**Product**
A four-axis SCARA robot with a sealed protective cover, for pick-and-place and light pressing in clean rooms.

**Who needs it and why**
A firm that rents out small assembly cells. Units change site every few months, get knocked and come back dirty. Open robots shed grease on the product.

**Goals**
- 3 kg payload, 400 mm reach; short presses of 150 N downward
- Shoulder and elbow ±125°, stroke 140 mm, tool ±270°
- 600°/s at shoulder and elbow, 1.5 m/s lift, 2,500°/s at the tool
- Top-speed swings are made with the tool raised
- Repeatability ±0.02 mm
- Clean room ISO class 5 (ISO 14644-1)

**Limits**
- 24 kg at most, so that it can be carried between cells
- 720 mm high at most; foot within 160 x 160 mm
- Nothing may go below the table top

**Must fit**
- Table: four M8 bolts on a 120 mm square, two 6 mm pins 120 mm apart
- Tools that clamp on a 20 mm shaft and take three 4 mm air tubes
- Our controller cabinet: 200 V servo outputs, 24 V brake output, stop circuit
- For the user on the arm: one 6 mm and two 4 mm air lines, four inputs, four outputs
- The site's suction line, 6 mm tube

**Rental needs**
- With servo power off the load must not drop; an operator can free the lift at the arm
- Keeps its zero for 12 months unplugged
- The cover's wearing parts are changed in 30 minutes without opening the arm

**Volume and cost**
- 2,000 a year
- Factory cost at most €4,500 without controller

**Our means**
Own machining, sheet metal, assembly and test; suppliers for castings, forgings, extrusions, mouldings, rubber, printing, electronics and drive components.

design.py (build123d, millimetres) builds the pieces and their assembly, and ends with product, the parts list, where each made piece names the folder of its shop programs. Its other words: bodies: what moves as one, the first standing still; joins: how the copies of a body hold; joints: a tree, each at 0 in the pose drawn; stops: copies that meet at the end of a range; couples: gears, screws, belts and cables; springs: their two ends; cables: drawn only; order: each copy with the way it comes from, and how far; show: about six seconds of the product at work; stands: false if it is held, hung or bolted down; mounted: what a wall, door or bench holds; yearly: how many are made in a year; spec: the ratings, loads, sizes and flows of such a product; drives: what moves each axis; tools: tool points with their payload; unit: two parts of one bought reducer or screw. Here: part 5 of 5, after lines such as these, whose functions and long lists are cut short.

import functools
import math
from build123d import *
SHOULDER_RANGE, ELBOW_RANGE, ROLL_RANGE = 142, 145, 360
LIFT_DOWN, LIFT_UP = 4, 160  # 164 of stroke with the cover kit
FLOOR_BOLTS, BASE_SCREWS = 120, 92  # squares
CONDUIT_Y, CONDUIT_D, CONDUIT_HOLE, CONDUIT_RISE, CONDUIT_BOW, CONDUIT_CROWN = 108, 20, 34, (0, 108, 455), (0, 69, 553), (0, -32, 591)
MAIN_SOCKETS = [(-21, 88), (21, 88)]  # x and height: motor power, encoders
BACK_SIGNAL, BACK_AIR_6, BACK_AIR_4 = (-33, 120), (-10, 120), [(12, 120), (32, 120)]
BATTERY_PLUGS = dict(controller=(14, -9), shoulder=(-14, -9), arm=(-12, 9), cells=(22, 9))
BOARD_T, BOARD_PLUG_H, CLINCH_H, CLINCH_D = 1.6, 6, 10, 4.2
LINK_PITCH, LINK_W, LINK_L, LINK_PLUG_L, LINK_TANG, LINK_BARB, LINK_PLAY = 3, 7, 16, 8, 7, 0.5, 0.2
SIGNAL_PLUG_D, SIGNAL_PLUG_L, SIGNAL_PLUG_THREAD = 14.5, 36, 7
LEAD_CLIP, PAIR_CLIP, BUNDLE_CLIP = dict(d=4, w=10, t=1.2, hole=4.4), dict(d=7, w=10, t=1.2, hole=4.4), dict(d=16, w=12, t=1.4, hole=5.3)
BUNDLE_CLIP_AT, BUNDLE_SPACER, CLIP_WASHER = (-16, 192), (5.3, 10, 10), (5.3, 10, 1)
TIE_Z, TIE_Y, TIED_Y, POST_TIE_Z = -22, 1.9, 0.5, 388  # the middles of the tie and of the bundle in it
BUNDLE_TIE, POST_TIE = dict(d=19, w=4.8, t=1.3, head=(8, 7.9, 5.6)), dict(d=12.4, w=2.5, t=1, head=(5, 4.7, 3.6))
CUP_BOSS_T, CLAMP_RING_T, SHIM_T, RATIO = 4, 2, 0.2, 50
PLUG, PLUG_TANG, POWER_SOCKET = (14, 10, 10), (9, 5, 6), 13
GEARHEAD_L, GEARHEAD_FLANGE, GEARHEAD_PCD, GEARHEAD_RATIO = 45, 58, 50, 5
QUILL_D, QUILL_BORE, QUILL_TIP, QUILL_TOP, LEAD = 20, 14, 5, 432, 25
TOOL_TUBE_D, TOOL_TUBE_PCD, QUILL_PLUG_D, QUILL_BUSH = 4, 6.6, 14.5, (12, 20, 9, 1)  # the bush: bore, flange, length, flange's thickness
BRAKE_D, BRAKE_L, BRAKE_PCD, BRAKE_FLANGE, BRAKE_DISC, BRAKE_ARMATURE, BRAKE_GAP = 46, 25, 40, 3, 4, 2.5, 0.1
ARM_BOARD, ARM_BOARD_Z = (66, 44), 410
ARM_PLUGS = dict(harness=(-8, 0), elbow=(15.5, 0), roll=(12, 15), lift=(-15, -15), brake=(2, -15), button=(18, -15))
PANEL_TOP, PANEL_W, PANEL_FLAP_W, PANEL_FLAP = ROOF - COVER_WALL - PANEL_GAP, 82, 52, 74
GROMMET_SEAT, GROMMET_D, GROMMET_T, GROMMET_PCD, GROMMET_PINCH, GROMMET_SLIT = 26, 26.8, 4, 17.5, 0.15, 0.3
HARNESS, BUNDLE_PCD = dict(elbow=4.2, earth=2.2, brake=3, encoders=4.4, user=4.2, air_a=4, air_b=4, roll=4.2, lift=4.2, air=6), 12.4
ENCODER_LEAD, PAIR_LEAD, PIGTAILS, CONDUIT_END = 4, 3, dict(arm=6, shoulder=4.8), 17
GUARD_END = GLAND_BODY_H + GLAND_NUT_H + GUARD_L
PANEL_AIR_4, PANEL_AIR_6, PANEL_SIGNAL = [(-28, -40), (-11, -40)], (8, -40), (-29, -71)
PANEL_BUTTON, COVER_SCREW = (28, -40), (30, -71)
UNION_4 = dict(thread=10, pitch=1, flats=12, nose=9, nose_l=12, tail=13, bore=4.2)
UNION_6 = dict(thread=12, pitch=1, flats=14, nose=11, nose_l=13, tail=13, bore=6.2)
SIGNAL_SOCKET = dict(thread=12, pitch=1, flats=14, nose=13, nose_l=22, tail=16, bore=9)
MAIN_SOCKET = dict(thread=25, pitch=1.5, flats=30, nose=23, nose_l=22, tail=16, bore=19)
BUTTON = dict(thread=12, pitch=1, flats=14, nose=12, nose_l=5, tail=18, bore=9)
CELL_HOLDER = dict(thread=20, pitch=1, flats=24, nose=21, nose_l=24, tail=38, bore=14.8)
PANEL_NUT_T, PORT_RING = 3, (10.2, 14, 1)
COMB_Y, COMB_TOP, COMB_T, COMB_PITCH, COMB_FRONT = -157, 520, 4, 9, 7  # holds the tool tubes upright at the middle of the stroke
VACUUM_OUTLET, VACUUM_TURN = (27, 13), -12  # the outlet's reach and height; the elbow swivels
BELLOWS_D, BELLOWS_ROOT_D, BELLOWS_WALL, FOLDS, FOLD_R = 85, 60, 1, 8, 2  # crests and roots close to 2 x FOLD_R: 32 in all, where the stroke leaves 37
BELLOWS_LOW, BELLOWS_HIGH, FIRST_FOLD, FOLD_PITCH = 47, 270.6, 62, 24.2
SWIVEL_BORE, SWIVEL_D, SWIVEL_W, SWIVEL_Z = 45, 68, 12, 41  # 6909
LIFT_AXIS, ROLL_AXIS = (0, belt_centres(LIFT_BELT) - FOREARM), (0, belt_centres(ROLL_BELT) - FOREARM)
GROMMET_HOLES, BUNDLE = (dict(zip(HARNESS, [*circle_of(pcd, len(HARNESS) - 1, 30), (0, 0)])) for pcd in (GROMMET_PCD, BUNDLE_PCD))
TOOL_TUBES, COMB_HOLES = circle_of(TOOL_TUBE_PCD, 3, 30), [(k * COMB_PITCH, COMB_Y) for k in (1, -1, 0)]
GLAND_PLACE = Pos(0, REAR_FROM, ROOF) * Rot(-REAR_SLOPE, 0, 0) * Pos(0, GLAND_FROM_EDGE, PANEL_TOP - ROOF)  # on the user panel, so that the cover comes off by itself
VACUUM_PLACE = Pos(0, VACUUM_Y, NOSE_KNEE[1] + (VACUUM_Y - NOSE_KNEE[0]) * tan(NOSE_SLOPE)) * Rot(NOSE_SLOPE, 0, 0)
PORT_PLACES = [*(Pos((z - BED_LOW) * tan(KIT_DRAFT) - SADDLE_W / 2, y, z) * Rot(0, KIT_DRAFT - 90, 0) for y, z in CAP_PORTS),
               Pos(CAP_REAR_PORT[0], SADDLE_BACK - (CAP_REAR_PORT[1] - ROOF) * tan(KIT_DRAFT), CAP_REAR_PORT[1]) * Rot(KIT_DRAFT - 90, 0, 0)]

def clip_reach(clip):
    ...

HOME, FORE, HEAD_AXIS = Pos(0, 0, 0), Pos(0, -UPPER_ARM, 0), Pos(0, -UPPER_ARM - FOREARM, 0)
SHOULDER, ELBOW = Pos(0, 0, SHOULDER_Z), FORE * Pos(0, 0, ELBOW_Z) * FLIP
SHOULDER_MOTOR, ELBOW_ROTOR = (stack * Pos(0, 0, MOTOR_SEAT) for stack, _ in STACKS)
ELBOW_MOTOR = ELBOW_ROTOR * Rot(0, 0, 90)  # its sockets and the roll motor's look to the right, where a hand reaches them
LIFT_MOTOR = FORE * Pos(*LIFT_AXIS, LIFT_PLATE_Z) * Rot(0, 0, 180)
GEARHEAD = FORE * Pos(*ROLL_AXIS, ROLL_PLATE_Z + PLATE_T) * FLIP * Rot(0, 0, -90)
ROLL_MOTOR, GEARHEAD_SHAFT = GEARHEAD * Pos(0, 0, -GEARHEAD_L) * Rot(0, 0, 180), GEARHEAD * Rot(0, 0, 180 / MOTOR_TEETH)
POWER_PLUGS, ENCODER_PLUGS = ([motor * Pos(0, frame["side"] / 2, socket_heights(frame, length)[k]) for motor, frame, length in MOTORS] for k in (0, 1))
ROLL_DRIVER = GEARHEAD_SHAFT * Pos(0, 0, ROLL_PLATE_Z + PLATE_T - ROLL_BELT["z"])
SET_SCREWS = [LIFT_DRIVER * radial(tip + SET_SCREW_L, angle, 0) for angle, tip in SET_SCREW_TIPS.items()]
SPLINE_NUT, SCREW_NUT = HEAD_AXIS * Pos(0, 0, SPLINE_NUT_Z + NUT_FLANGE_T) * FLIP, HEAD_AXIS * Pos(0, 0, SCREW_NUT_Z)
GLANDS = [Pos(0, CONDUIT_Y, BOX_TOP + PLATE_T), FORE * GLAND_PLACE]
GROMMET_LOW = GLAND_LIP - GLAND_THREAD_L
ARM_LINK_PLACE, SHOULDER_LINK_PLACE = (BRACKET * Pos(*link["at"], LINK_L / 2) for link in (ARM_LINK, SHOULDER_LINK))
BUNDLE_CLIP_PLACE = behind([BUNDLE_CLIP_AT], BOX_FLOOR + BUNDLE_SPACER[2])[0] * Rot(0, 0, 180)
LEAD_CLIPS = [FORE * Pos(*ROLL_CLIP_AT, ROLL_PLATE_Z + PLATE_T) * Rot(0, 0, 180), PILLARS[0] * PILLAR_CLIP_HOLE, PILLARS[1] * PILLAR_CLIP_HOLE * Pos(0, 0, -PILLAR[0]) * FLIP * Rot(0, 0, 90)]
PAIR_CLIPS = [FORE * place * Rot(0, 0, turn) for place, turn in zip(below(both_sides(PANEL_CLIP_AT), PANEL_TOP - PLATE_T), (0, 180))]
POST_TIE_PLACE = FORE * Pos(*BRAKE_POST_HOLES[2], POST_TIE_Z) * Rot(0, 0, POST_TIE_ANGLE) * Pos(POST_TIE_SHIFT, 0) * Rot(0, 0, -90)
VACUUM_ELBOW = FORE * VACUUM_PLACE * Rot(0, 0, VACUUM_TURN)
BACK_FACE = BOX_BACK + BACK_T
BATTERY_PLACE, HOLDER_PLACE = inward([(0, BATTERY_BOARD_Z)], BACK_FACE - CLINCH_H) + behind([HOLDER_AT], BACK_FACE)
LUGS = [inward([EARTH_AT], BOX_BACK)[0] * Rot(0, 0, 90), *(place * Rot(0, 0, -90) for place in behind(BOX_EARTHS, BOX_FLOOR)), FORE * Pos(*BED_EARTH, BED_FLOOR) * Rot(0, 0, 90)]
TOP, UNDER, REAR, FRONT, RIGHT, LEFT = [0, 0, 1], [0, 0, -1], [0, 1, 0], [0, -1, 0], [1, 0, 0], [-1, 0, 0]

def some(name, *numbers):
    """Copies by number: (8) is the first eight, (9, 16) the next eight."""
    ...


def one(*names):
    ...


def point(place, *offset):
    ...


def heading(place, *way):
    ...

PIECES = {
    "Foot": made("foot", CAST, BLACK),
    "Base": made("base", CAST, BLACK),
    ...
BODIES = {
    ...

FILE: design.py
    "quill": [*one("Quill", "Quill plug", "Quill bush", "Swivel inner ring", "Collar lock", "Circlip"),
              *(copy for name in ("Stop collar", "Stop collar screw", "Stop pad", "Collar clamp", "Collar insert", "Collar screw", "Slit seal") for copy in some(name, 2))],
    "swivel": one("Lower bellows mount", "Swivel outer ring"),
    "lift rotor": one("Lift rotor", "Lift motor pulley", "Brake hub", "Brake hub screw", "Brake disc") + some("Set screw", 2),
    "gearhead shaft": one("Gearhead shaft", "Roll motor pulley", "Pulley key", "Hub clamp screw"),
    "roll rotor": one("Roll rotor", "Gearhead sun", "Sun screw"),
}


def put(copies, way=TOP, travel=40, **more):
    return {"put": [f"{copies}-1"] if isinstance(copies, str) else copies, "from": way, "travel": travel, **more}


def group(name, *steps):
    return {"group": name, "steps": list(steps)}


def motor_steps(link, way, k):
    """Every encoder has a lead of its own, and so has the shoulder's motor; the other power plugs come with the harness."""
    return [put(one(f"{link} motor", f"{link} rotor", f"{link} encoder")), put([f"Encoder plug-{k}", *one("Power plug") * (k == 1)], way, 10)]


def clip_steps(clip, k, way):
    return [put([clip], way, 15), put([f"Clip screw-{k}"], way, 20)]


def port_steps(k, inward):
    """A union of the cap: its nut comes up through the open rim."""
    place = PORT_PLACES[k - 1]
    return [put([f"Port ring-{k}"], heading(place, 0, 0, 1), 10), put([f"Small air union-{k + 4}"], heading(place, 0, 0, 1), 20), put([f"Small panel nut-{k + 4}"], path=[heading(place, 0, 0, -inward), [0, 0, -80]])]


def joint_steps(link, k, out, back, key_side, plug_side):
    """A joint is built on the bench, from its bearing to its motor."""
    def share(name, count):
        return some(name, count * (k - 1) + 1, count * k)

    cups = some("Cup screw", *((8,), (9, 14))[k - 1])
    return group(
        f"{link} drive", put(f"{link} housing"), put(share("Housing dowel", 1), back, 20), put(share("Output seal", 1), out, 10),
        # the hub is pressed in on an anvil under the inner ring, with its holes in line with the ring's
        group(f"{link} bearing", put([f"Joint bearing outer ring-{k}", f"Joint bearing inner ring-{k}"]), put(f"{link} hub", out, 30), put(share("Hub dowel", 1), out, 15)),
        put([f"@{link} bearing"], out, 30), put(share("Bearing screw", 8), out, 30),
        put(f"{link} friction shim", back), put(f"{link} flexspline", back), put(f"{link} clamp ring", back), put(cups, back, 50), put(f"{link} circular spline", back, 20),
        put(share("Spline screw", 12), back, 30), put(share("O-ring", 1), back, 10), put(share("Motor adapter", 1), back, 20), put(share("Adapter screw", 4), back, 30),
        group(f"{link} motor", *motor_steps(link, plug_side, k), put(share("Key", 1), key_side, 30), put(f"{link} wave generator", out, 20), put(share("End washer", 1), out, 10), put(share("End screw", 1), out, 20)),
        put(share("Motor O-ring", 1), back, 10), put([f"@{link} motor"], back, 50), put(share("Joint motor screw", 4), back, 110))


OUT_OF_PANEL, UNDER_PANEL = heading(GLAND_PLACE, 0, 0, 1), heading(GLAND_PLACE, 0, 0, -1)

ORDER = [
    put("Foot"), put(some("Dowel", 2), TOP, 15), put("Base", TOP, 20), put(some("Foot screw", 4), UNDER, 70),
    joint_steps("Shoulder", 1, TOP, UNDER, RIGHT, REAR), put(["@Shoulder drive"], TOP, 130), put(some("Shoulder flange screw", 8), TOP, 60), put(some("Stop screw", 3, 4), TOP, 80),
    put("Cable box", REAR, 20), put(some("Box screw", 4), REAR, 85), put(some("Earth lug", 2, 4), REAR, 70), put(some("Lock washer", 2, 4), REAR, 70), put(some("Box earth screw", 3), REAR, 85),
    group("base gland", put("Base gland"), put("Grommet", UNDER, 8), put("Conduit plate", UNDER, 15)),  # the plate is turned onto the gland, so the harness isn't twisted
    put(["@base gland"], TOP, 20), put(some("Conduit plate screw", 4), TOP, 20), put("Bend guard", TOP, 20),
    put("Clip spacer", REAR, 70), put("Bundle clip", REAR, 60), put("Clip washer", REAR, 60), put("Bundle clip screw", REAR, 70), put("Plug bracket", REAR, 70), put(some("Bracket screw", 2), REAR, 70),
    put(one("Arm line socket", "Shoulder line socket"), UNDER, 12), put(one("Arm line plug", "Shoulder line plug"), TOP, 10),
    group("connector plate", put("Connector plate"), put(some("Standoff", 4), REAR, 12),
          put([*some("Small air union", 2), "Large air union-1", *one("Signal socket", "Power socket", "Encoder socket")], REAR, 25),
          put([*some("Small panel nut", 2), *some("Panel nut", 2), *some("Large panel nut", 2)], FRONT, 25), put("Earth lug", FRONT, 25), put("Lock washer", FRONT, 25), put("Earth screw", FRONT, 25),
          put("Battery board", FRONT, 15), put(some("Battery board screw", 4), FRONT, 15), put("Cell holder", REAR, 45), put("Holder nut", FRONT, 40), put("Signal plug", FRONT, 10)),
    # the plate stands 70 off the box while its lines are plugged in
    put(["@connector plate"], REAR, 70), put(some("Connector plate screw", 4), REAR, 20), put("Cell", REAR, 65), put("Cell cap", REAR, 15),
    group("first arm", put("First arm"), put("Stop screw", UNDER, 25), put("Buffer", UNDER, 12), put(["Stop screw-2"], TOP, 40), put(["Buffer-2"], TOP, 25)),
    put(["@first arm"], TOP, 70), put(some("Arm washer", 8), TOP, 15), put(some("Arm screw", 8), TOP, 40),
    put("Lid O-ring", TOP, 12), put("Shoulder lid", TOP, 30),
    group("second arm", put("Second arm bed"), put(some("Stop screw", 5, 6), UNDER, 35),
          joint_steps("Elbow", 2, UNDER, TOP, LEFT, RIGHT), put(["@Elbow drive"], UNDER, 140), put(some("Elbow flange screw", 8), TOP, 110),
          put(["Earth lug-5"], TOP, 20), put(["Lock washer-5"], TOP, 20), put("Arm earth screw", TOP, 30),
          put(one("Spline nut ring", "Spline nut"), TOP, 65), put(some("Nut flange screw", 6), TOP, 30), put("Roll pulley", TOP, 20), put(some("Roll pulley screw", 4), TOP, 35),
          put(some("Roll post", 4), TOP, 30), put("Roll belt", TOP, 100),
          group("roll drive", put("Roll motor plate"), put(one("Gearhead", "Gearhead shaft", "Gearhead sun"), TOP, 40), put(some("Gearhead screw", 4), TOP, 50),
                group("roll motor", *motor_steps("Roll", RIGHT, 4)), put(["@roll motor"], TOP, 30), put(some("Roll motor screw", 2), TOP, 75), put("Sun screw", heading(GEARHEAD, -1, 0, 0), 45),
                put("Pulley key", heading(GEARHEAD_SHAFT, 1, 0, 0), 20), put("Roll motor pulley", UNDER, 35), put("Hub clamp screw", heading(ROLL_DRIVER, 0, 1, 0), 45)),
          put(["@roll drive"], path=[[0, -45, 0], [0, 0, 110]]), put(some("Panel post", 4), TOP, 120), put(some("Lift pillar", 2), TOP, 30), put(some("Pillar screw", 4), TOP, 70),
          put("Nut housing", TOP, 50), put(some("Nut housing screw", 4), UNDER, 45),
          group("lift drive", *motor_steps("Lift", FRONT, 3), put("Lift motor plate", TOP, 45), put(some("Lift motor screw", 2), UNDER, 70),
                put("Lift motor pulley", TOP, 40), *(put([f"Set screw-{k}"], heading(place, 0, 0, 1), 45) for k, place in enumerate(SET_SCREWS, 1))),
          put(["@lift drive"], TOP, 170),
          group("screw nut", put("Nut adapter"), put(one("Screw nut ring", "Screw nut"), TOP, 20), put(some("Nut flange screw", 7, 12), TOP, 45),
                put("Lift pulley", UNDER, 20), put(some("Lift pulley screw", 4), UNDER, 25)),
          # the lift belt comes down hanging on the nut's pulley, and goes over the motor's flange while the loose plate stands forward in its slots
          put(["@screw nut"], TOP, 40), put(["Lift belt-1"], in_place="threaded"), put(some("Nut housing screw", 5, 8), TOP, 50), put(some("Lift plate screw", 4), TOP, 45),
          put("Brake hub", TOP, 20), put("Brake hub screw", LEFT, 45), put(some("Brake post", 4), TOP, 45), put("Brake plate", TOP, 40), put(some("Board post", 4), TOP, 45), put(one("Brake", "Brake disc"), TOP, 45), put(some("Brake screw", 3), TOP, 45),
          put("Arm board", TOP, 40), put(some("Arm board screw", 4), TOP, 40),
          # grooved end first, the quill pushes the keeper sleeves out of both nuts
          put("Quill", UNDER, 420), put("Stop pad", TOP, 30), put("Stop collar", TOP, 30), put("Stop collar screw", REAR, 25), put("Quill bush", TOP, 15),
          put(["Stop pad-2"], UNDER, 100), put(["Stop collar-2"], UNDER, 90), put(["Stop collar screw-2"], REAR, 30),
          *clip_steps("Lead clip-3", 3, LEFT), put(["Post tie-1"], in_place="tied")),
    put(["@second arm"], TOP, 40), put(some("Arm washer", 9, 16), UNDER, 10), put(some("Arm screw", 9, 16), UNDER, 35), put("Elbow lid", UNDER, 15), put(some("Elbow lid screw", 3), UNDER, 25),

    # the harness, a tested loom, is fixed to the user panel beside the arm; every line is plugged in before the covers go on
    group("user panel", put("User panel"), put("Panel gasket", TOP, 15), put([*some("Small air union", 3, 4), "Large air union-2", "Signal socket-2", "Brake release button-1"], TOP, 30),
          put(some("Small panel nut", 3, 4) + some("Panel nut", 3, 5), UNDER, 45),
          group("arm gland", put("Arm gland"), put(["Grommet-2"], UNDER_PANEL, 8)), put(["@arm gland"], OUT_OF_PANEL, 20), put("Gland nut", UNDER_PANEL, 8), put(["Bend guard-2"], OUT_OF_PANEL, 20),
          put(some("Tie plate spacer", 2), UNDER_PANEL, 15), put("Tie plate", UNDER_PANEL, 15), put(some("Tie plate screw", 2), UNDER_PANEL, 30), put(["Bundle tie-1"], in_place="tied"),
          put(["Signal plug-2"], UNDER, 10), *clip_steps("Pair clip-1", 4, UNDER), *clip_steps("Pair clip-2", 5, UNDER)),
    put(["@user panel"], TOP, 60), put(some("Panel screw", 4), TOP, 35),
    put(["Power plug-2", "Power plug-4"], RIGHT, 35), put(["Power plug-3"], path=[[0, -12, 0], [80, 0, 0]]), *clip_steps("Lead clip-1", 1, TOP), *clip_steps("Lead clip-2", 2, RIGHT),
    put("Seam gasket", in_place="threaded"), group("rear cover", put("Rear cover"), put("Breather filter", FRONT, 20), put(one("Right lap tape", "Left lap tape"), REAR, 15)),
    put(["@rear cover"], REAR, 40), put(["Cover screw-2"], OUT_OF_PANEL, 15), group("arm cover", put("Arm cover"), put(some("Cover insert", 2), TOP, 12)),
    put(["@arm cover"], TOP, 260), put("Cover screw", TOP, 25),
    group("upper mount", put("Upper bellows mount"), put("Mount gasket", TOP, 10)), put(["@upper mount"], UNDER, 285), put(some("Mount screw", 4), UNDER, 40), put("Cap gasket", TOP, 180),
    group("top cap", put("Top cap"), put("Tube comb", UNDER, 240), *port_steps(1, 20), *port_steps(2, 20), *port_steps(3, 14),
          put("Vacuum elbow", heading(VACUUM_PLACE, 0, 0, 1), 15), put("Vacuum nut", heading(VACUUM_PLACE, 0, 0, -1), 15)),
    put(["@top cap"], TOP, 180), put(some("Cap screw", 2) + some("Nose screw", 2), TOP, 40),
    group("right collar", put("Collar clamp"), put("Collar insert", LEFT, 12), put("Slit seal", LEFT, 8)),
    group("left collar", put(["Collar clamp-2"]), put(["Collar insert-2"], RIGHT, 12), put(["Slit seal-2"], RIGHT, 8)),
    put(["@right collar"], RIGHT, 30), put(["@left collar"], LEFT, 30), put("Collar screw", RIGHT, 35), put(["Collar screw-2"], LEFT, 35),
    put("Bellows", UNDER, 270),
    group("swivel", put("Lower bellows mount"), put(one("Swivel outer ring", "Swivel inner ring"), TOP, 20)),
    put(["@swivel"], UNDER, 60), put("Collar lock", UNDER, 40), put("Circlip", UNDER, 40), put("Quill plug", UNDER, 8),
]


def cable(d, finish, *stations):
    """A station is a body, a point and, at the ends, the way in which the cable runs; between them it runs smoothly."""
    through = []
    for k, (body, at, *way) in enumerate(stations):
        way = way[0] if way else sum(((Vector(stations[n + 1][1]) - Vector(stations[n][1])).normalized() for n in (k - 1, k)), Vector())
        through.append([body, [round(v, 1) for v in at], [round(v, 2) for v in Vector(way).normalized()]])
    return {"d": d, "finish": finish, "through": through}


def in_base(*places):
    return [("base", *(place if len(place) == 2 else (place,))) for place in places]


def in_arm(*places):
    return [("second arm", point(FORE, *at), *way) for _, at, *way in in_base(*places)]


def tail_length(kind):
    return kind["tail"] + (SIGNAL_PLUG_L - SIGNAL_PLUG_THREAD) * (kind is SIGNAL_SOCKET)


def from_socket(spot, kind, shift=(0, 0)):
    return (spot[0] + shift[0], BACK_FACE - tail_length(kind), spot[1] + shift[1]), FRONT


def to_panel(spot, kind):
    return (*spot, PANEL_TOP - tail_length(kind)), TOP


def through_gland(line, way):
    """From its hole in the grommet to its place in the bundle, at the conduit's mouth; the base's grommet is turned over."""
    return [(x, way * y, z) for (x, y), z in ((GROMMET_HOLES[line], GROMMET_LOW + GROMMET_T / 2), (BUNDLE[line], CONDUIT_END))]


def to_conduit(line):
    x, y, _ = point(BUNDLE_CLIP_PLACE, *clip_middle(BUNDLE_CLIP))
    return [((x + BUNDLE[line][0], y - BUNDLE[line][1], BUNDLE_CLIP_AT[1]), TOP), *((point(GLANDS[0], *spot), TOP) for spot in through_gland(line, -1))]


def from_conduit(line):
    x, y = BUNDLE[line]
    return [(point(GLAND_PLACE, *spot), UNDER_PANEL) for spot in [*through_gland(line, 1)[::-1], (x, y + TIED_Y, TIE_Z)]]


def box_line(line, finish, *way):
    return cable(HARNESS[line], finish, *in_base(*way, *to_conduit(line)))


def arm_line(line, finish, *way):
    return cable(HARNESS[line], finish, *in_arm(*from_conduit(line), *way))


def clip_middle(clip, shift=0):
    return shift - clip_reach(clip), 0, clip["d"] / 2 + clip["t"]


def in_clip(place, clip, way, shift=0):
    return point(FORE.inverse() * place, *clip_middle(clip, shift)), way


def at_plug(plug, end, sense, link=FORE):
    """The end of an angled plug, named by the way in which it looks; a cable leaves it (1) or enters it (-1)."""
    return tuple(Vector(point(link.inverse() * plug, 0, PLUG[1] / 2, 0)) + Vector(end) * PLUG[0] / 2), [sense * v for v in end]


def to_link(place):
    return point(place, 0, 0, -LINK_L), TOP


def from_link(place, shift=0):
    return point(place, 0, shift, LINK_PLUG_L), TOP


def at_battery_board(name, way):
    return point(BATTERY_PLACE, *BATTERY_PLUGS[name], BOARD_T + BOARD_PLUG_H), way


def to_arm_board(name, shift=0):
    return point(Pos(shift, LIFT_AXIS[1], ARM_BOARD_Z), *ARM_PLUGS[name], BOARD_T + BOARD_PLUG_H), UNDER


def at_lug(k, sense, link=HOME):
    """The end of a lug's barrel; a wire leaves it (1) or enters it (-1)."""
    lug = link.inverse() * LUGS[k]
    return point(lug, 18, 0, 2.2), heading(lug, sense, 0, 0)


def tool_tube(k, port, bend):
    """From a union in the cap through the comb, over a free loop, and down the quill to the tool.

    The loop is cut 155 long from comb to bush. Its bend of R 21 rolls at half the quill's pace, from a crown at 541 to one at 621,
    under a roof at 628. Only the plug in the tip grips the tubes, so the roll's twist is spread over 580 of their length."""
    start = point(port, 0, 0, PORT_RING[2] - UNION_4["tail"]), heading(port, 0, 0, -1)
    return cable(TOOL_TUBE_D, AIR, *in_arm(start, bend, *(((*COMB_HOLES[k], z), TOP) for z in (COMB_TOP - COMB_T, COMB_TOP))),
                 *(("quill", point(HEAD_AXIS, *TOOL_TUBES[k], z), UNDER) for z in (QUILL_TOP + QUILL_BUSH[3], QUILL_TIP)))


POWER, SIGNAL, AIR, EARTH = "#e8731a rubber", "#3c8c46 rubber", "#2d6fd0 plastic", "#c8c81e plastic"

# The controller, in its own cabinet, holds the mains switch, the fuses of every rail, the four amplifiers and the two-channel stop circuit,
#   which cuts their power, shorts the windings to stop all four axes, and drops the brake. It limits each current to what the gearing bears.
#   The buffers take what is left of a slow overrun, and are renewed after a crash at speed.
# 200 V three-phase from each amplifier, by the power socket (10 A a pin), a line connector (8 A) and each motor's own screened cable and plug: shoulder 2.8 A
#   (5.5 peak) on 0.5 mm2, through the column's window; elbow 1.6 A (3.8), lift and roll 0.9 A (2.7) each, on 0.25 mm2, through the conduit.
# 24 V, 1 A, by the same socket and connector and the brake line, to the arm board: the controller's brake output or the release button feeds the coil, 0.3 A.
# 5 V, 1 A, and four serial pairs, screened, by the encoder socket to the battery board: shoulder encoder direct, the other three by the arm board.
# 3.6 V, 0.2 mA, from the cell through the battery board's diode and 100 ohm, keeps the four encoders counting while the controller is off.
# 24 V, 1 A, four inputs and four outputs for the tool run screened from signal plug to signal plug; the three air lines from union to union.
# The earth core of the power socket goes to a screw through cable box and base. From two more screws there, 1.5 mm2 wires bond the connector plate
#   and, through the conduit, the second arm's bed with its posts, panel and gland. All seats are bare. Each motor's cable also earths its frame.
# Every screen is earthed at both ends: a motor cable's on its plug's shell and by a pin of the line connector, an encoder cable's by the boards' SCREEN pins
#   and plated screw holes, the user cable's on its plugs' shells. So two earthed screens and two jackets lie between 200 V and any signal.
# The conduit and its ten lines are one loom, with a plug, a lug or a push-in end at both ends of each line. The bundle clip and the tie plate take its pull;
#   each line is drawn from its two ends as far as the conduit's mouth, simplified. What runs from the connector plate into the box has a loop for 70 of opening.
CABLES = [
    cable(CONDUIT_D, "black rubber", *in_base(to_conduit("air")[-1], (point(GLANDS[0], 0, 0, GUARD_END), TOP), (CONDUIT_RISE, TOP)), ("first arm", CONDUIT_BOW, (0, -1, 1)), ("first arm", CONDUIT_CROWN, FRONT),
          *in_arm((point(GLAND_PLACE, 0, 0, GUARD_END), UNDER_PANEL), from_conduit("air")[0])),
    cable(PIGTAILS["arm"], POWER, *in_base(from_socket(MAIN_SOCKETS[0], MAIN_SOCKET, (0, -6)), (-14, 105, 75), (13, 95, 73), (32, 99, 81), (40, 106, 98), to_link(ARM_LINK_PLACE))),
    cable(PIGTAILS["shoulder"], POWER, *in_base(from_socket(MAIN_SOCKETS[0], MAIN_SOCKET, (-5, 1)), (-25, 120, 90), (-15, 105, 86), (14, 102, 72), (31, 105, 83), (29, 105, 115), to_link(SHOULDER_LINK_PLACE))),
    cable(PIGTAILS["shoulder"], POWER, *in_base(from_link(SHOULDER_LINK_PLACE), (25, 101, 164), (17, 84, 173), (26, 54, 177), (21, 40, 186), at_plug(POWER_PLUGS[0], RIGHT, -1, HOME))),
    box_line("elbow", POWER, from_link(ARM_LINK_PLACE, 3), (36, 115, 160), (31, 114, 166), (9, 109, 178)),
    box_line("lift", POWER, from_link(ARM_LINK_PLACE, -4), (34, 110, 161), (12, 113, 171), (7, 113, 178)),
    box_line("roll", POWER, from_link(ARM_LINK_PLACE, 10), (33, 123, 162), (9, 118, 171), (4, 116, 179)),
    box_line("brake", "red plastic", from_link(ARM_LINK_PLACE, -11), (26, 104, 167), (6, 106, 176)),
    cable(HARNESS["earth"], EARTH, *in_base(from_socket(MAIN_SOCKETS[0], MAIN_SOCKET, (2, 6)), (-21, 125, 106), (-25, 122, 129), (-28, 104, 148), (-18, 90, 127), at_lug(1, -1))),
    cable(HARNESS["earth"], EARTH, *in_base(at_lug(2, 1), (-4, 89, 129), (1, 111, 149), (1, 139, 138), (0, 149, 114), at_lug(0, -1))),
    box_line("earth", EARTH, at_lug(3, 1), (10, 99, 157)),
    cable(5, SIGNAL, *in_base(from_socket(MAIN_SOCKETS[1], MAIN_SOCKET), (20, 122, 99), (17, 116, 119), (15, 123, 136), at_battery_board("controller", REAR))),
    cable(ENCODER_LEAD, SIGNAL, *in_base(at_battery_board("shoulder", FRONT), (-13, 107, 152), (-15, 75, 169), (-30, 43, 177), (-47, 24, 155), (-35, 31, 124), at_plug(ENCODER_PLUGS[0], LEFT, -1, HOME))),
    box_line("encoders", SIGNAL, at_battery_board("arm", FRONT), (-16, 123, 157), (-16, 102, 140), (-5, 90, 141), (7, 89, 156)),
    cable(2, "red plastic", *in_base((point(HOLDER_PLACE, 0, 0, -CELL_HOLDER["tail"]), FRONT), (33, 110, 181), (32, 113, 171), (29, 125, 167), at_battery_board("cells", REAR))),
    box_line("user", "grey rubber", from_socket(BACK_SIGNAL, SIGNAL_SOCKET), (-38, 94, 135), (-45, 104, 153), (-34, 134, 152), (-7, 132, 158)),
    box_line("air", AIR, from_socket(BACK_AIR_6, UNION_6), (-3, 108, 106), (2, 94, 112), (5, 88, 127)),
    box_line("air_b", AIR, from_socket(BACK_AIR_4[0], UNION_4), (11, 115, 107), (10, 100, 116), (8, 99, 138), (2, 116, 157)),
    box_line("air_a", AIR, from_socket(BACK_AIR_4[1], UNION_4), (24, 127, 116), (3, 115, 112), (-12, 107, 127), (5, 110, 168)),
    arm_line("elbow", POWER, (9, -11, 399), (26, -26, 389), (34, -30, 366), (35, -26, 344), at_plug(POWER_PLUGS[1], FRONT, -1)),
    arm_line("earth", EARTH, (17, -8, 396), (33, -14, 390), (42, -22, 365), (44, -33, 330), at_lug(4, -1, FORE)),
    arm_line("lift", POWER, (14, -23, 397), (23, -38, 387), (43, -44, 347), in_clip(LEAD_CLIPS[0], LEAD_CLIP, FRONT), in_clip(LEAD_CLIPS[1], LEAD_CLIP, FRONT), (46, -155, 333), (39, -161, 335), (31, -162, 337),
             at_plug(POWER_PLUGS[2], RIGHT, -1)),
    arm_line("roll", POWER, (10, -26, 399), (19, -42, 393), at_plug(POWER_PLUGS[3], REAR, -1)),
    arm_line("encoders", SIGNAL, (-14, -17, 398), (-39, -41, 413), (-42, -62, 425), in_clip(PAIR_CLIPS[1], PAIR_CLIP, FRONT, 1.4), (-37, -118, 441), (-21, -127, 435), to_arm_board("harness", -4)),
    arm_line("brake", "red plastic", (-13, -10, 396), (-29, -29, 409), (-46, -60, 428), in_clip(PAIR_CLIPS[1], PAIR_CLIP, FRONT, -2), (-41, -116, 437), (-14, -123, 434), to_arm_board("harness", 10)),
    arm_line("user", "grey rubber", (-10, -21, 398), (-15, -36, 392), (-26, -61, 388), to_panel(PANEL_SIGNAL, SIGNAL_SOCKET)),
    arm_line("air", AIR, (2, -16, 401), (5, -30, 402), (7, -40, 413), to_panel(PANEL_AIR_6, UNION_6)),
    arm_line("air_a", AIR, (-8, -20, 404), (-19, -35, 411), to_panel(PANEL_AIR_4[0], UNION_4)),
    arm_line("air_b", AIR, (-6, -25, 399), (-13, -40, 407), to_panel(PANEL_AIR_4[1], UNION_4)),
    cable(ENCODER_LEAD, SIGNAL, *in_arm(at_plug(ENCODER_PLUGS[1], FRONT, 1), (41, -39, 398), (47, -61, 419), in_clip(PAIR_CLIPS[0], PAIR_CLIP, FRONT, -1.5), (39, -120, 441), (22, -127, 433), to_arm_board("elbow"))),
    cable(ENCODER_LEAD, SIGNAL, *in_arm(at_plug(ENCODER_PLUGS[3], FRONT, 1), (21, -96, 433), (15, -106, 429), to_arm_board("roll"))),
    cable(ENCODER_LEAD, SIGNAL, *in_arm(at_plug(ENCODER_PLUGS[2], LEFT, 1), (-13, -151, 303), (-40, -155, 303), in_clip(LEAD_CLIPS[2], LEAD_CLIP, TOP), (-41, -152, 361),
                                        (point(FORE.inverse() * POST_TIE_PLACE, 0, POST_TIE["d"] / 2 - ENCODER_LEAD / 2, 0), TOP), (-47, -117, 430), (-31, -128, 443), to_arm_board("lift"))),
    cable(PAIR_LEAD, "red plastic", *in_arm(((0, LIFT_AXIS[1] - BRAKE_D / 2, 396), FRONT), (0, -170, 416), (1, -155, 432), to_arm_board("brake"))),
    cable(PAIR_LEAD, "red plastic", *in_arm(((*PANEL_BUTTON, PANEL_TOP - BUTTON["tail"] - 5), UNDER), (38, -47, 411), (44, -71, 419), in_clip(PAIR_CLIPS[0], PAIR_CLIP, FRONT, 2), (38, -119, 436), (27, -131, 433),
                                            to_arm_board("button"))),
    tool_tube(0, PORT_PLACES[0], (5, -151, 483)), tool_tube(1, PORT_PLACES[2], (-14, -149, 486)), tool_tube(2, PORT_PLACES[1], (-1, -165, 472)),
]

product = {
    "name": "SCARA robot, 400 mm and 3 kg, with a sealed quill cover",
    "yearly": 2000,
    "pieces": PIECES,
    "bodies": BODIES,
    # the screws of joints, stops, nuts, pulleys, posts and glands are set with medium threadlocker, which also seals their holes; the black cap screws are class 12.9
    "joins": [
        *([copy, "Foot-1", "press"] for copy in some("Dowel", 2)), *([copy, "Connector plate-1", "press"] for copy in some("Standoff", 4)),
        *([*pair, "press"] for k, link in enumerate(("Shoulder", "Elbow"), 1)
          for pair in ((f"Housing dowel-{k}", f"{link} housing-1"), (f"Hub dowel-{k}", f"{link} hub-1"), (f"{link} hub-1", f"Joint bearing inner ring-{k}"), (f"Output seal-{k}", f"{link} housing-1"))),
        ["Quill plug-1", "Quill-1", "press"], ["Quill bush-1", "Quill-1", "press"], ["Lid O-ring-1", "Shoulder lid-1", "press"], *([f"Buffer-{k}", f"Stop screw-{k}", "press"] for k in (1, 2)),
        *([f"{part}-{k}", f"{end} gland-1", how] for k, end in enumerate(("Base", "Arm"), 1) for part, how in (("Bend guard", "snap"), ("Grommet", "press"))),
        # each plug is keyed and latches in its socket
        *([f"{plug} plug-{k}", f"{link} {socket}-1", "press"] for plug, socket in (("Power", "motor"), ("Encoder", "encoder")) for k, link in enumerate(("Shoulder", "Elbow", "Lift", "Roll"), 1)),
        *([f"{link} line {half}-1", other, how] for link in ("Arm", "Shoulder") for half, other, how in (("socket", "Plug bracket-1", "snap"), ("plug", f"{link} line socket-1", "press"))),
        ["Bundle tie-1", "Tie plate-1", "tie"], ["Post tie-1", "Board post-3", "tie"], ["Roll motor pulley-1", "Gearhead shaft-1", "clamp"], ["Breather filter-1", "Rear cover-1", "press"],
        ["Panel gasket-1", "User panel-1", "glue"], *([f"{side} lap tape-1", "Rear cover-1", "glue"] for side in ("Right", "Left")),
        *([copy, "Quill-1", "clamp"] for copy in some("Stop collar", 2) + some("Collar clamp", 2)), *([f"Stop pad-{k}", f"Stop collar-{k}", "glue"] for k in (1, 2)),
        ["Tube comb-1", "Top cap-1", "glue"], *([f"Slit seal-{k}", f"Collar clamp-{k}", "glue"] for k in (1, 2)),
        # the inserts are knurled and melted in
        *([copy, "Arm cover-1", "press"] for copy in some("Cover insert", 2)), *([f"Collar insert-{k}", f"Collar clamp-{k}", "press"] for k in (1, 2)), ["Swivel outer ring-1", "Lower bellows mount-1", "snap"],
        # the lower cuff snaps on the lower mount in the same way; it is listed under springs
        ["Bellows-1", "Upper bellows mount-1", "snap"], ["Circlip-1", "Collar clamp-1", "snap"],
    ],
    "joints": [
        {"name": "shoulder", "type": "hinge", "on": "base", "moves": "first arm", "at": point(SHOULDER), "axis": TOP, "range": [-SHOULDER_RANGE, SHOULDER_RANGE]},
        {"name": "elbow", "type": "hinge", "on": "first arm", "moves": "second arm", "at": point(ELBOW), "axis": TOP, "range": [-ELBOW_RANGE, ELBOW_RANGE]},
        {"name": "roll", "type": "hinge", "on": "second arm", "moves": "spline nut", "at": point(SPLINE_NUT), "axis": TOP, "range": [-ROLL_RANGE, ROLL_RANGE]},
        {"name": "lift", "type": "slide", "on": "spline nut", "moves": "quill", "at": point(SPLINE_NUT), "axis": TOP, "range": [-LIFT_DOWN, LIFT_UP]},
        {"name": "swivel", "type": "hinge", "on": "quill", "moves": "swivel", "at": point(HEAD_AXIS, 0, 0, SWIVEL_Z + SWIVEL_W / 2), "axis": TOP},
        {"name": "screw nut", "type": "hinge", "on": "second arm", "moves": "screw nut", "at": point(SCREW_NUT), "axis": TOP},
        {"name": "shoulder rotor", "type": "hinge", "on": "base", "moves": "shoulder rotor", "at": point(SHOULDER_MOTOR), "axis": TOP},
        {"name": "elbow rotor", "type": "hinge", "on": "second arm", "moves": "elbow rotor", "at": point(ELBOW_MOTOR), "axis": TOP},
        {"name": "lift rotor", "type": "hinge", "on": "second arm", "moves": "lift rotor", "at": point(LIFT_MOTOR), "axis": TOP},
        {"name": "gearhead shaft", "type": "hinge", "on": "second arm", "moves": "gearhead shaft", "at": point(GEARHEAD), "axis": TOP},
        {"name": "roll rotor", "type": "hinge", "on": "second arm", "moves": "roll rotor", "at": point(ROLL_MOTOR), "axis": TOP},
    ],
    "stops": [{"joint": "lift", "at": -LIFT_DOWN, "between": ["Stop pad-1", "Screw nut-1"]}, {"joint": "lift", "at": LIFT_UP, "between": ["Stop pad-2", "Spline nut-1"]}],
    "couples": [
        {"follows": "shoulder rotor", "drive": "shoulder", "ratio": -RATIO, "between": one("Shoulder wave generator", "Shoulder flexspline"), "unit": True},
        {"follows": "elbow rotor", "drive": "elbow", "ratio": RATIO, "between": one("Elbow wave generator", "Elbow flexspline"), "unit": True},
        # the screw nut also turns one to one with the roll, or the quill would climb a lead each turn; only the lift's share is listed
        {"follows": "screw nut", "drive": "lift", "ratio": -360 / LEAD, "between": one("Screw nut", "Quill"), "unit": True},
        {"follows": "lift rotor", "drive": "screw nut", "between": one("Lift motor pulley", "Lift pulley"), "belt": "Lift belt-1"},
        {"follows": "gearhead shaft", "drive": "roll", "between": one("Roll motor pulley", "Roll pulley"), "belt": "Roll belt-1"},
        {"follows": "roll rotor", "drive": "gearhead shaft", "ratio": GEARHEAD_RATIO, "between": one("Gearhead sun", "Gearhead shaft"), "unit": True},
    ],
    # the bellows only folds with the stroke, and carries nothing
    "springs": [{"copy": "Bellows-1", "from": ["second arm", point(HEAD_AXIS, 0, 0, BELLOWS_HIGH)], "to": ["swivel", point(HEAD_AXIS, 0, 0, BELLOWS_LOW)]}],
    # the reducers limit the arm's torques; the lift gives its 150 N push as a short overload
    "drives": [
        {"joint": "shoulder", "by": one("Shoulder motor", "Shoulder rotor"), "rated": 33, "peak": 73, "speed": 720},
        {"joint": "elbow", "by": one("Elbow motor", "Elbow rotor"), "rated": 21, "peak": 44, "speed": 780},
        {"joint": "lift", "by": one("Lift motor", "Lift rotor"), "rated": 96, "peak": 285, "speed": 1800, "brake": True, "with": "roll"},
        {"joint": "roll", "by": one("Roll motor", "Roll rotor"), "rated": 2.7, "peak": 8, "speed": 3000},
    ],
    "tools": [{"on": "Quill-1", "at": point(HEAD_AXIS, 0, 0, QUILL_TIP), "payload_kg": 3}],
    "cables": CABLES,
    "order": ORDER,
    "show": [
        {"move": {"lift": 150}, "seconds": 0.7}, {"move": {"shoulder": 75, "elbow": -100, "roll": 180, "swivel": -180}, "seconds": 1.1}, {"move": {"lift": 10}, "seconds": 0.5}, {"move": {"lift": 150}, "seconds": 0.5},
        {"move": {"shoulder": -70, "elbow": 90, "roll": -180, "swivel": 180}, "seconds": 1.4}, {"move": {"lift": 10}, "seconds": 0.5}, {"move": {"lift": 150}, "seconds": 0.5},
        {"move": {"shoulder": 0, "elbow": 0, "roll": 0, "swivel": 0}, "seconds": 1}, {"move": {"lift": 0}, "seconds": 0.6},
    ],
    "stands": False,
    "mounted": ["Foot-1"],
    "spec": {"grams": 21000, "mates": [["Foot-1", f"holes {FLOOR_BOLTS}"]],
             "loads": [{"on": "Quill-1", "newtons": 150, "way": TOP, "at": point(HEAD_AXIS, 0, 0, QUILL_TIP)}, {"joint": "shoulder", "newton_metres": 73}, {"joint": "elbow", "newton_metres": 44}],
             # bellows, nose, cap and arm are one sealed room, which the vacuum line keeps under the room's pressure; the 0.01 bar are suction
             "flows": [{"of": "air", "bar": 0.01, "in": point(HEAD_AXIS, BELLOWS_ROOT_D / 3, 0, BELLOWS_HIGH / 2), "out": point(VACUUM_ELBOW, 0, VACUUM_OUTLET[0] - 3, VACUUM_OUTLET[1]), "bore": 4}]},
}
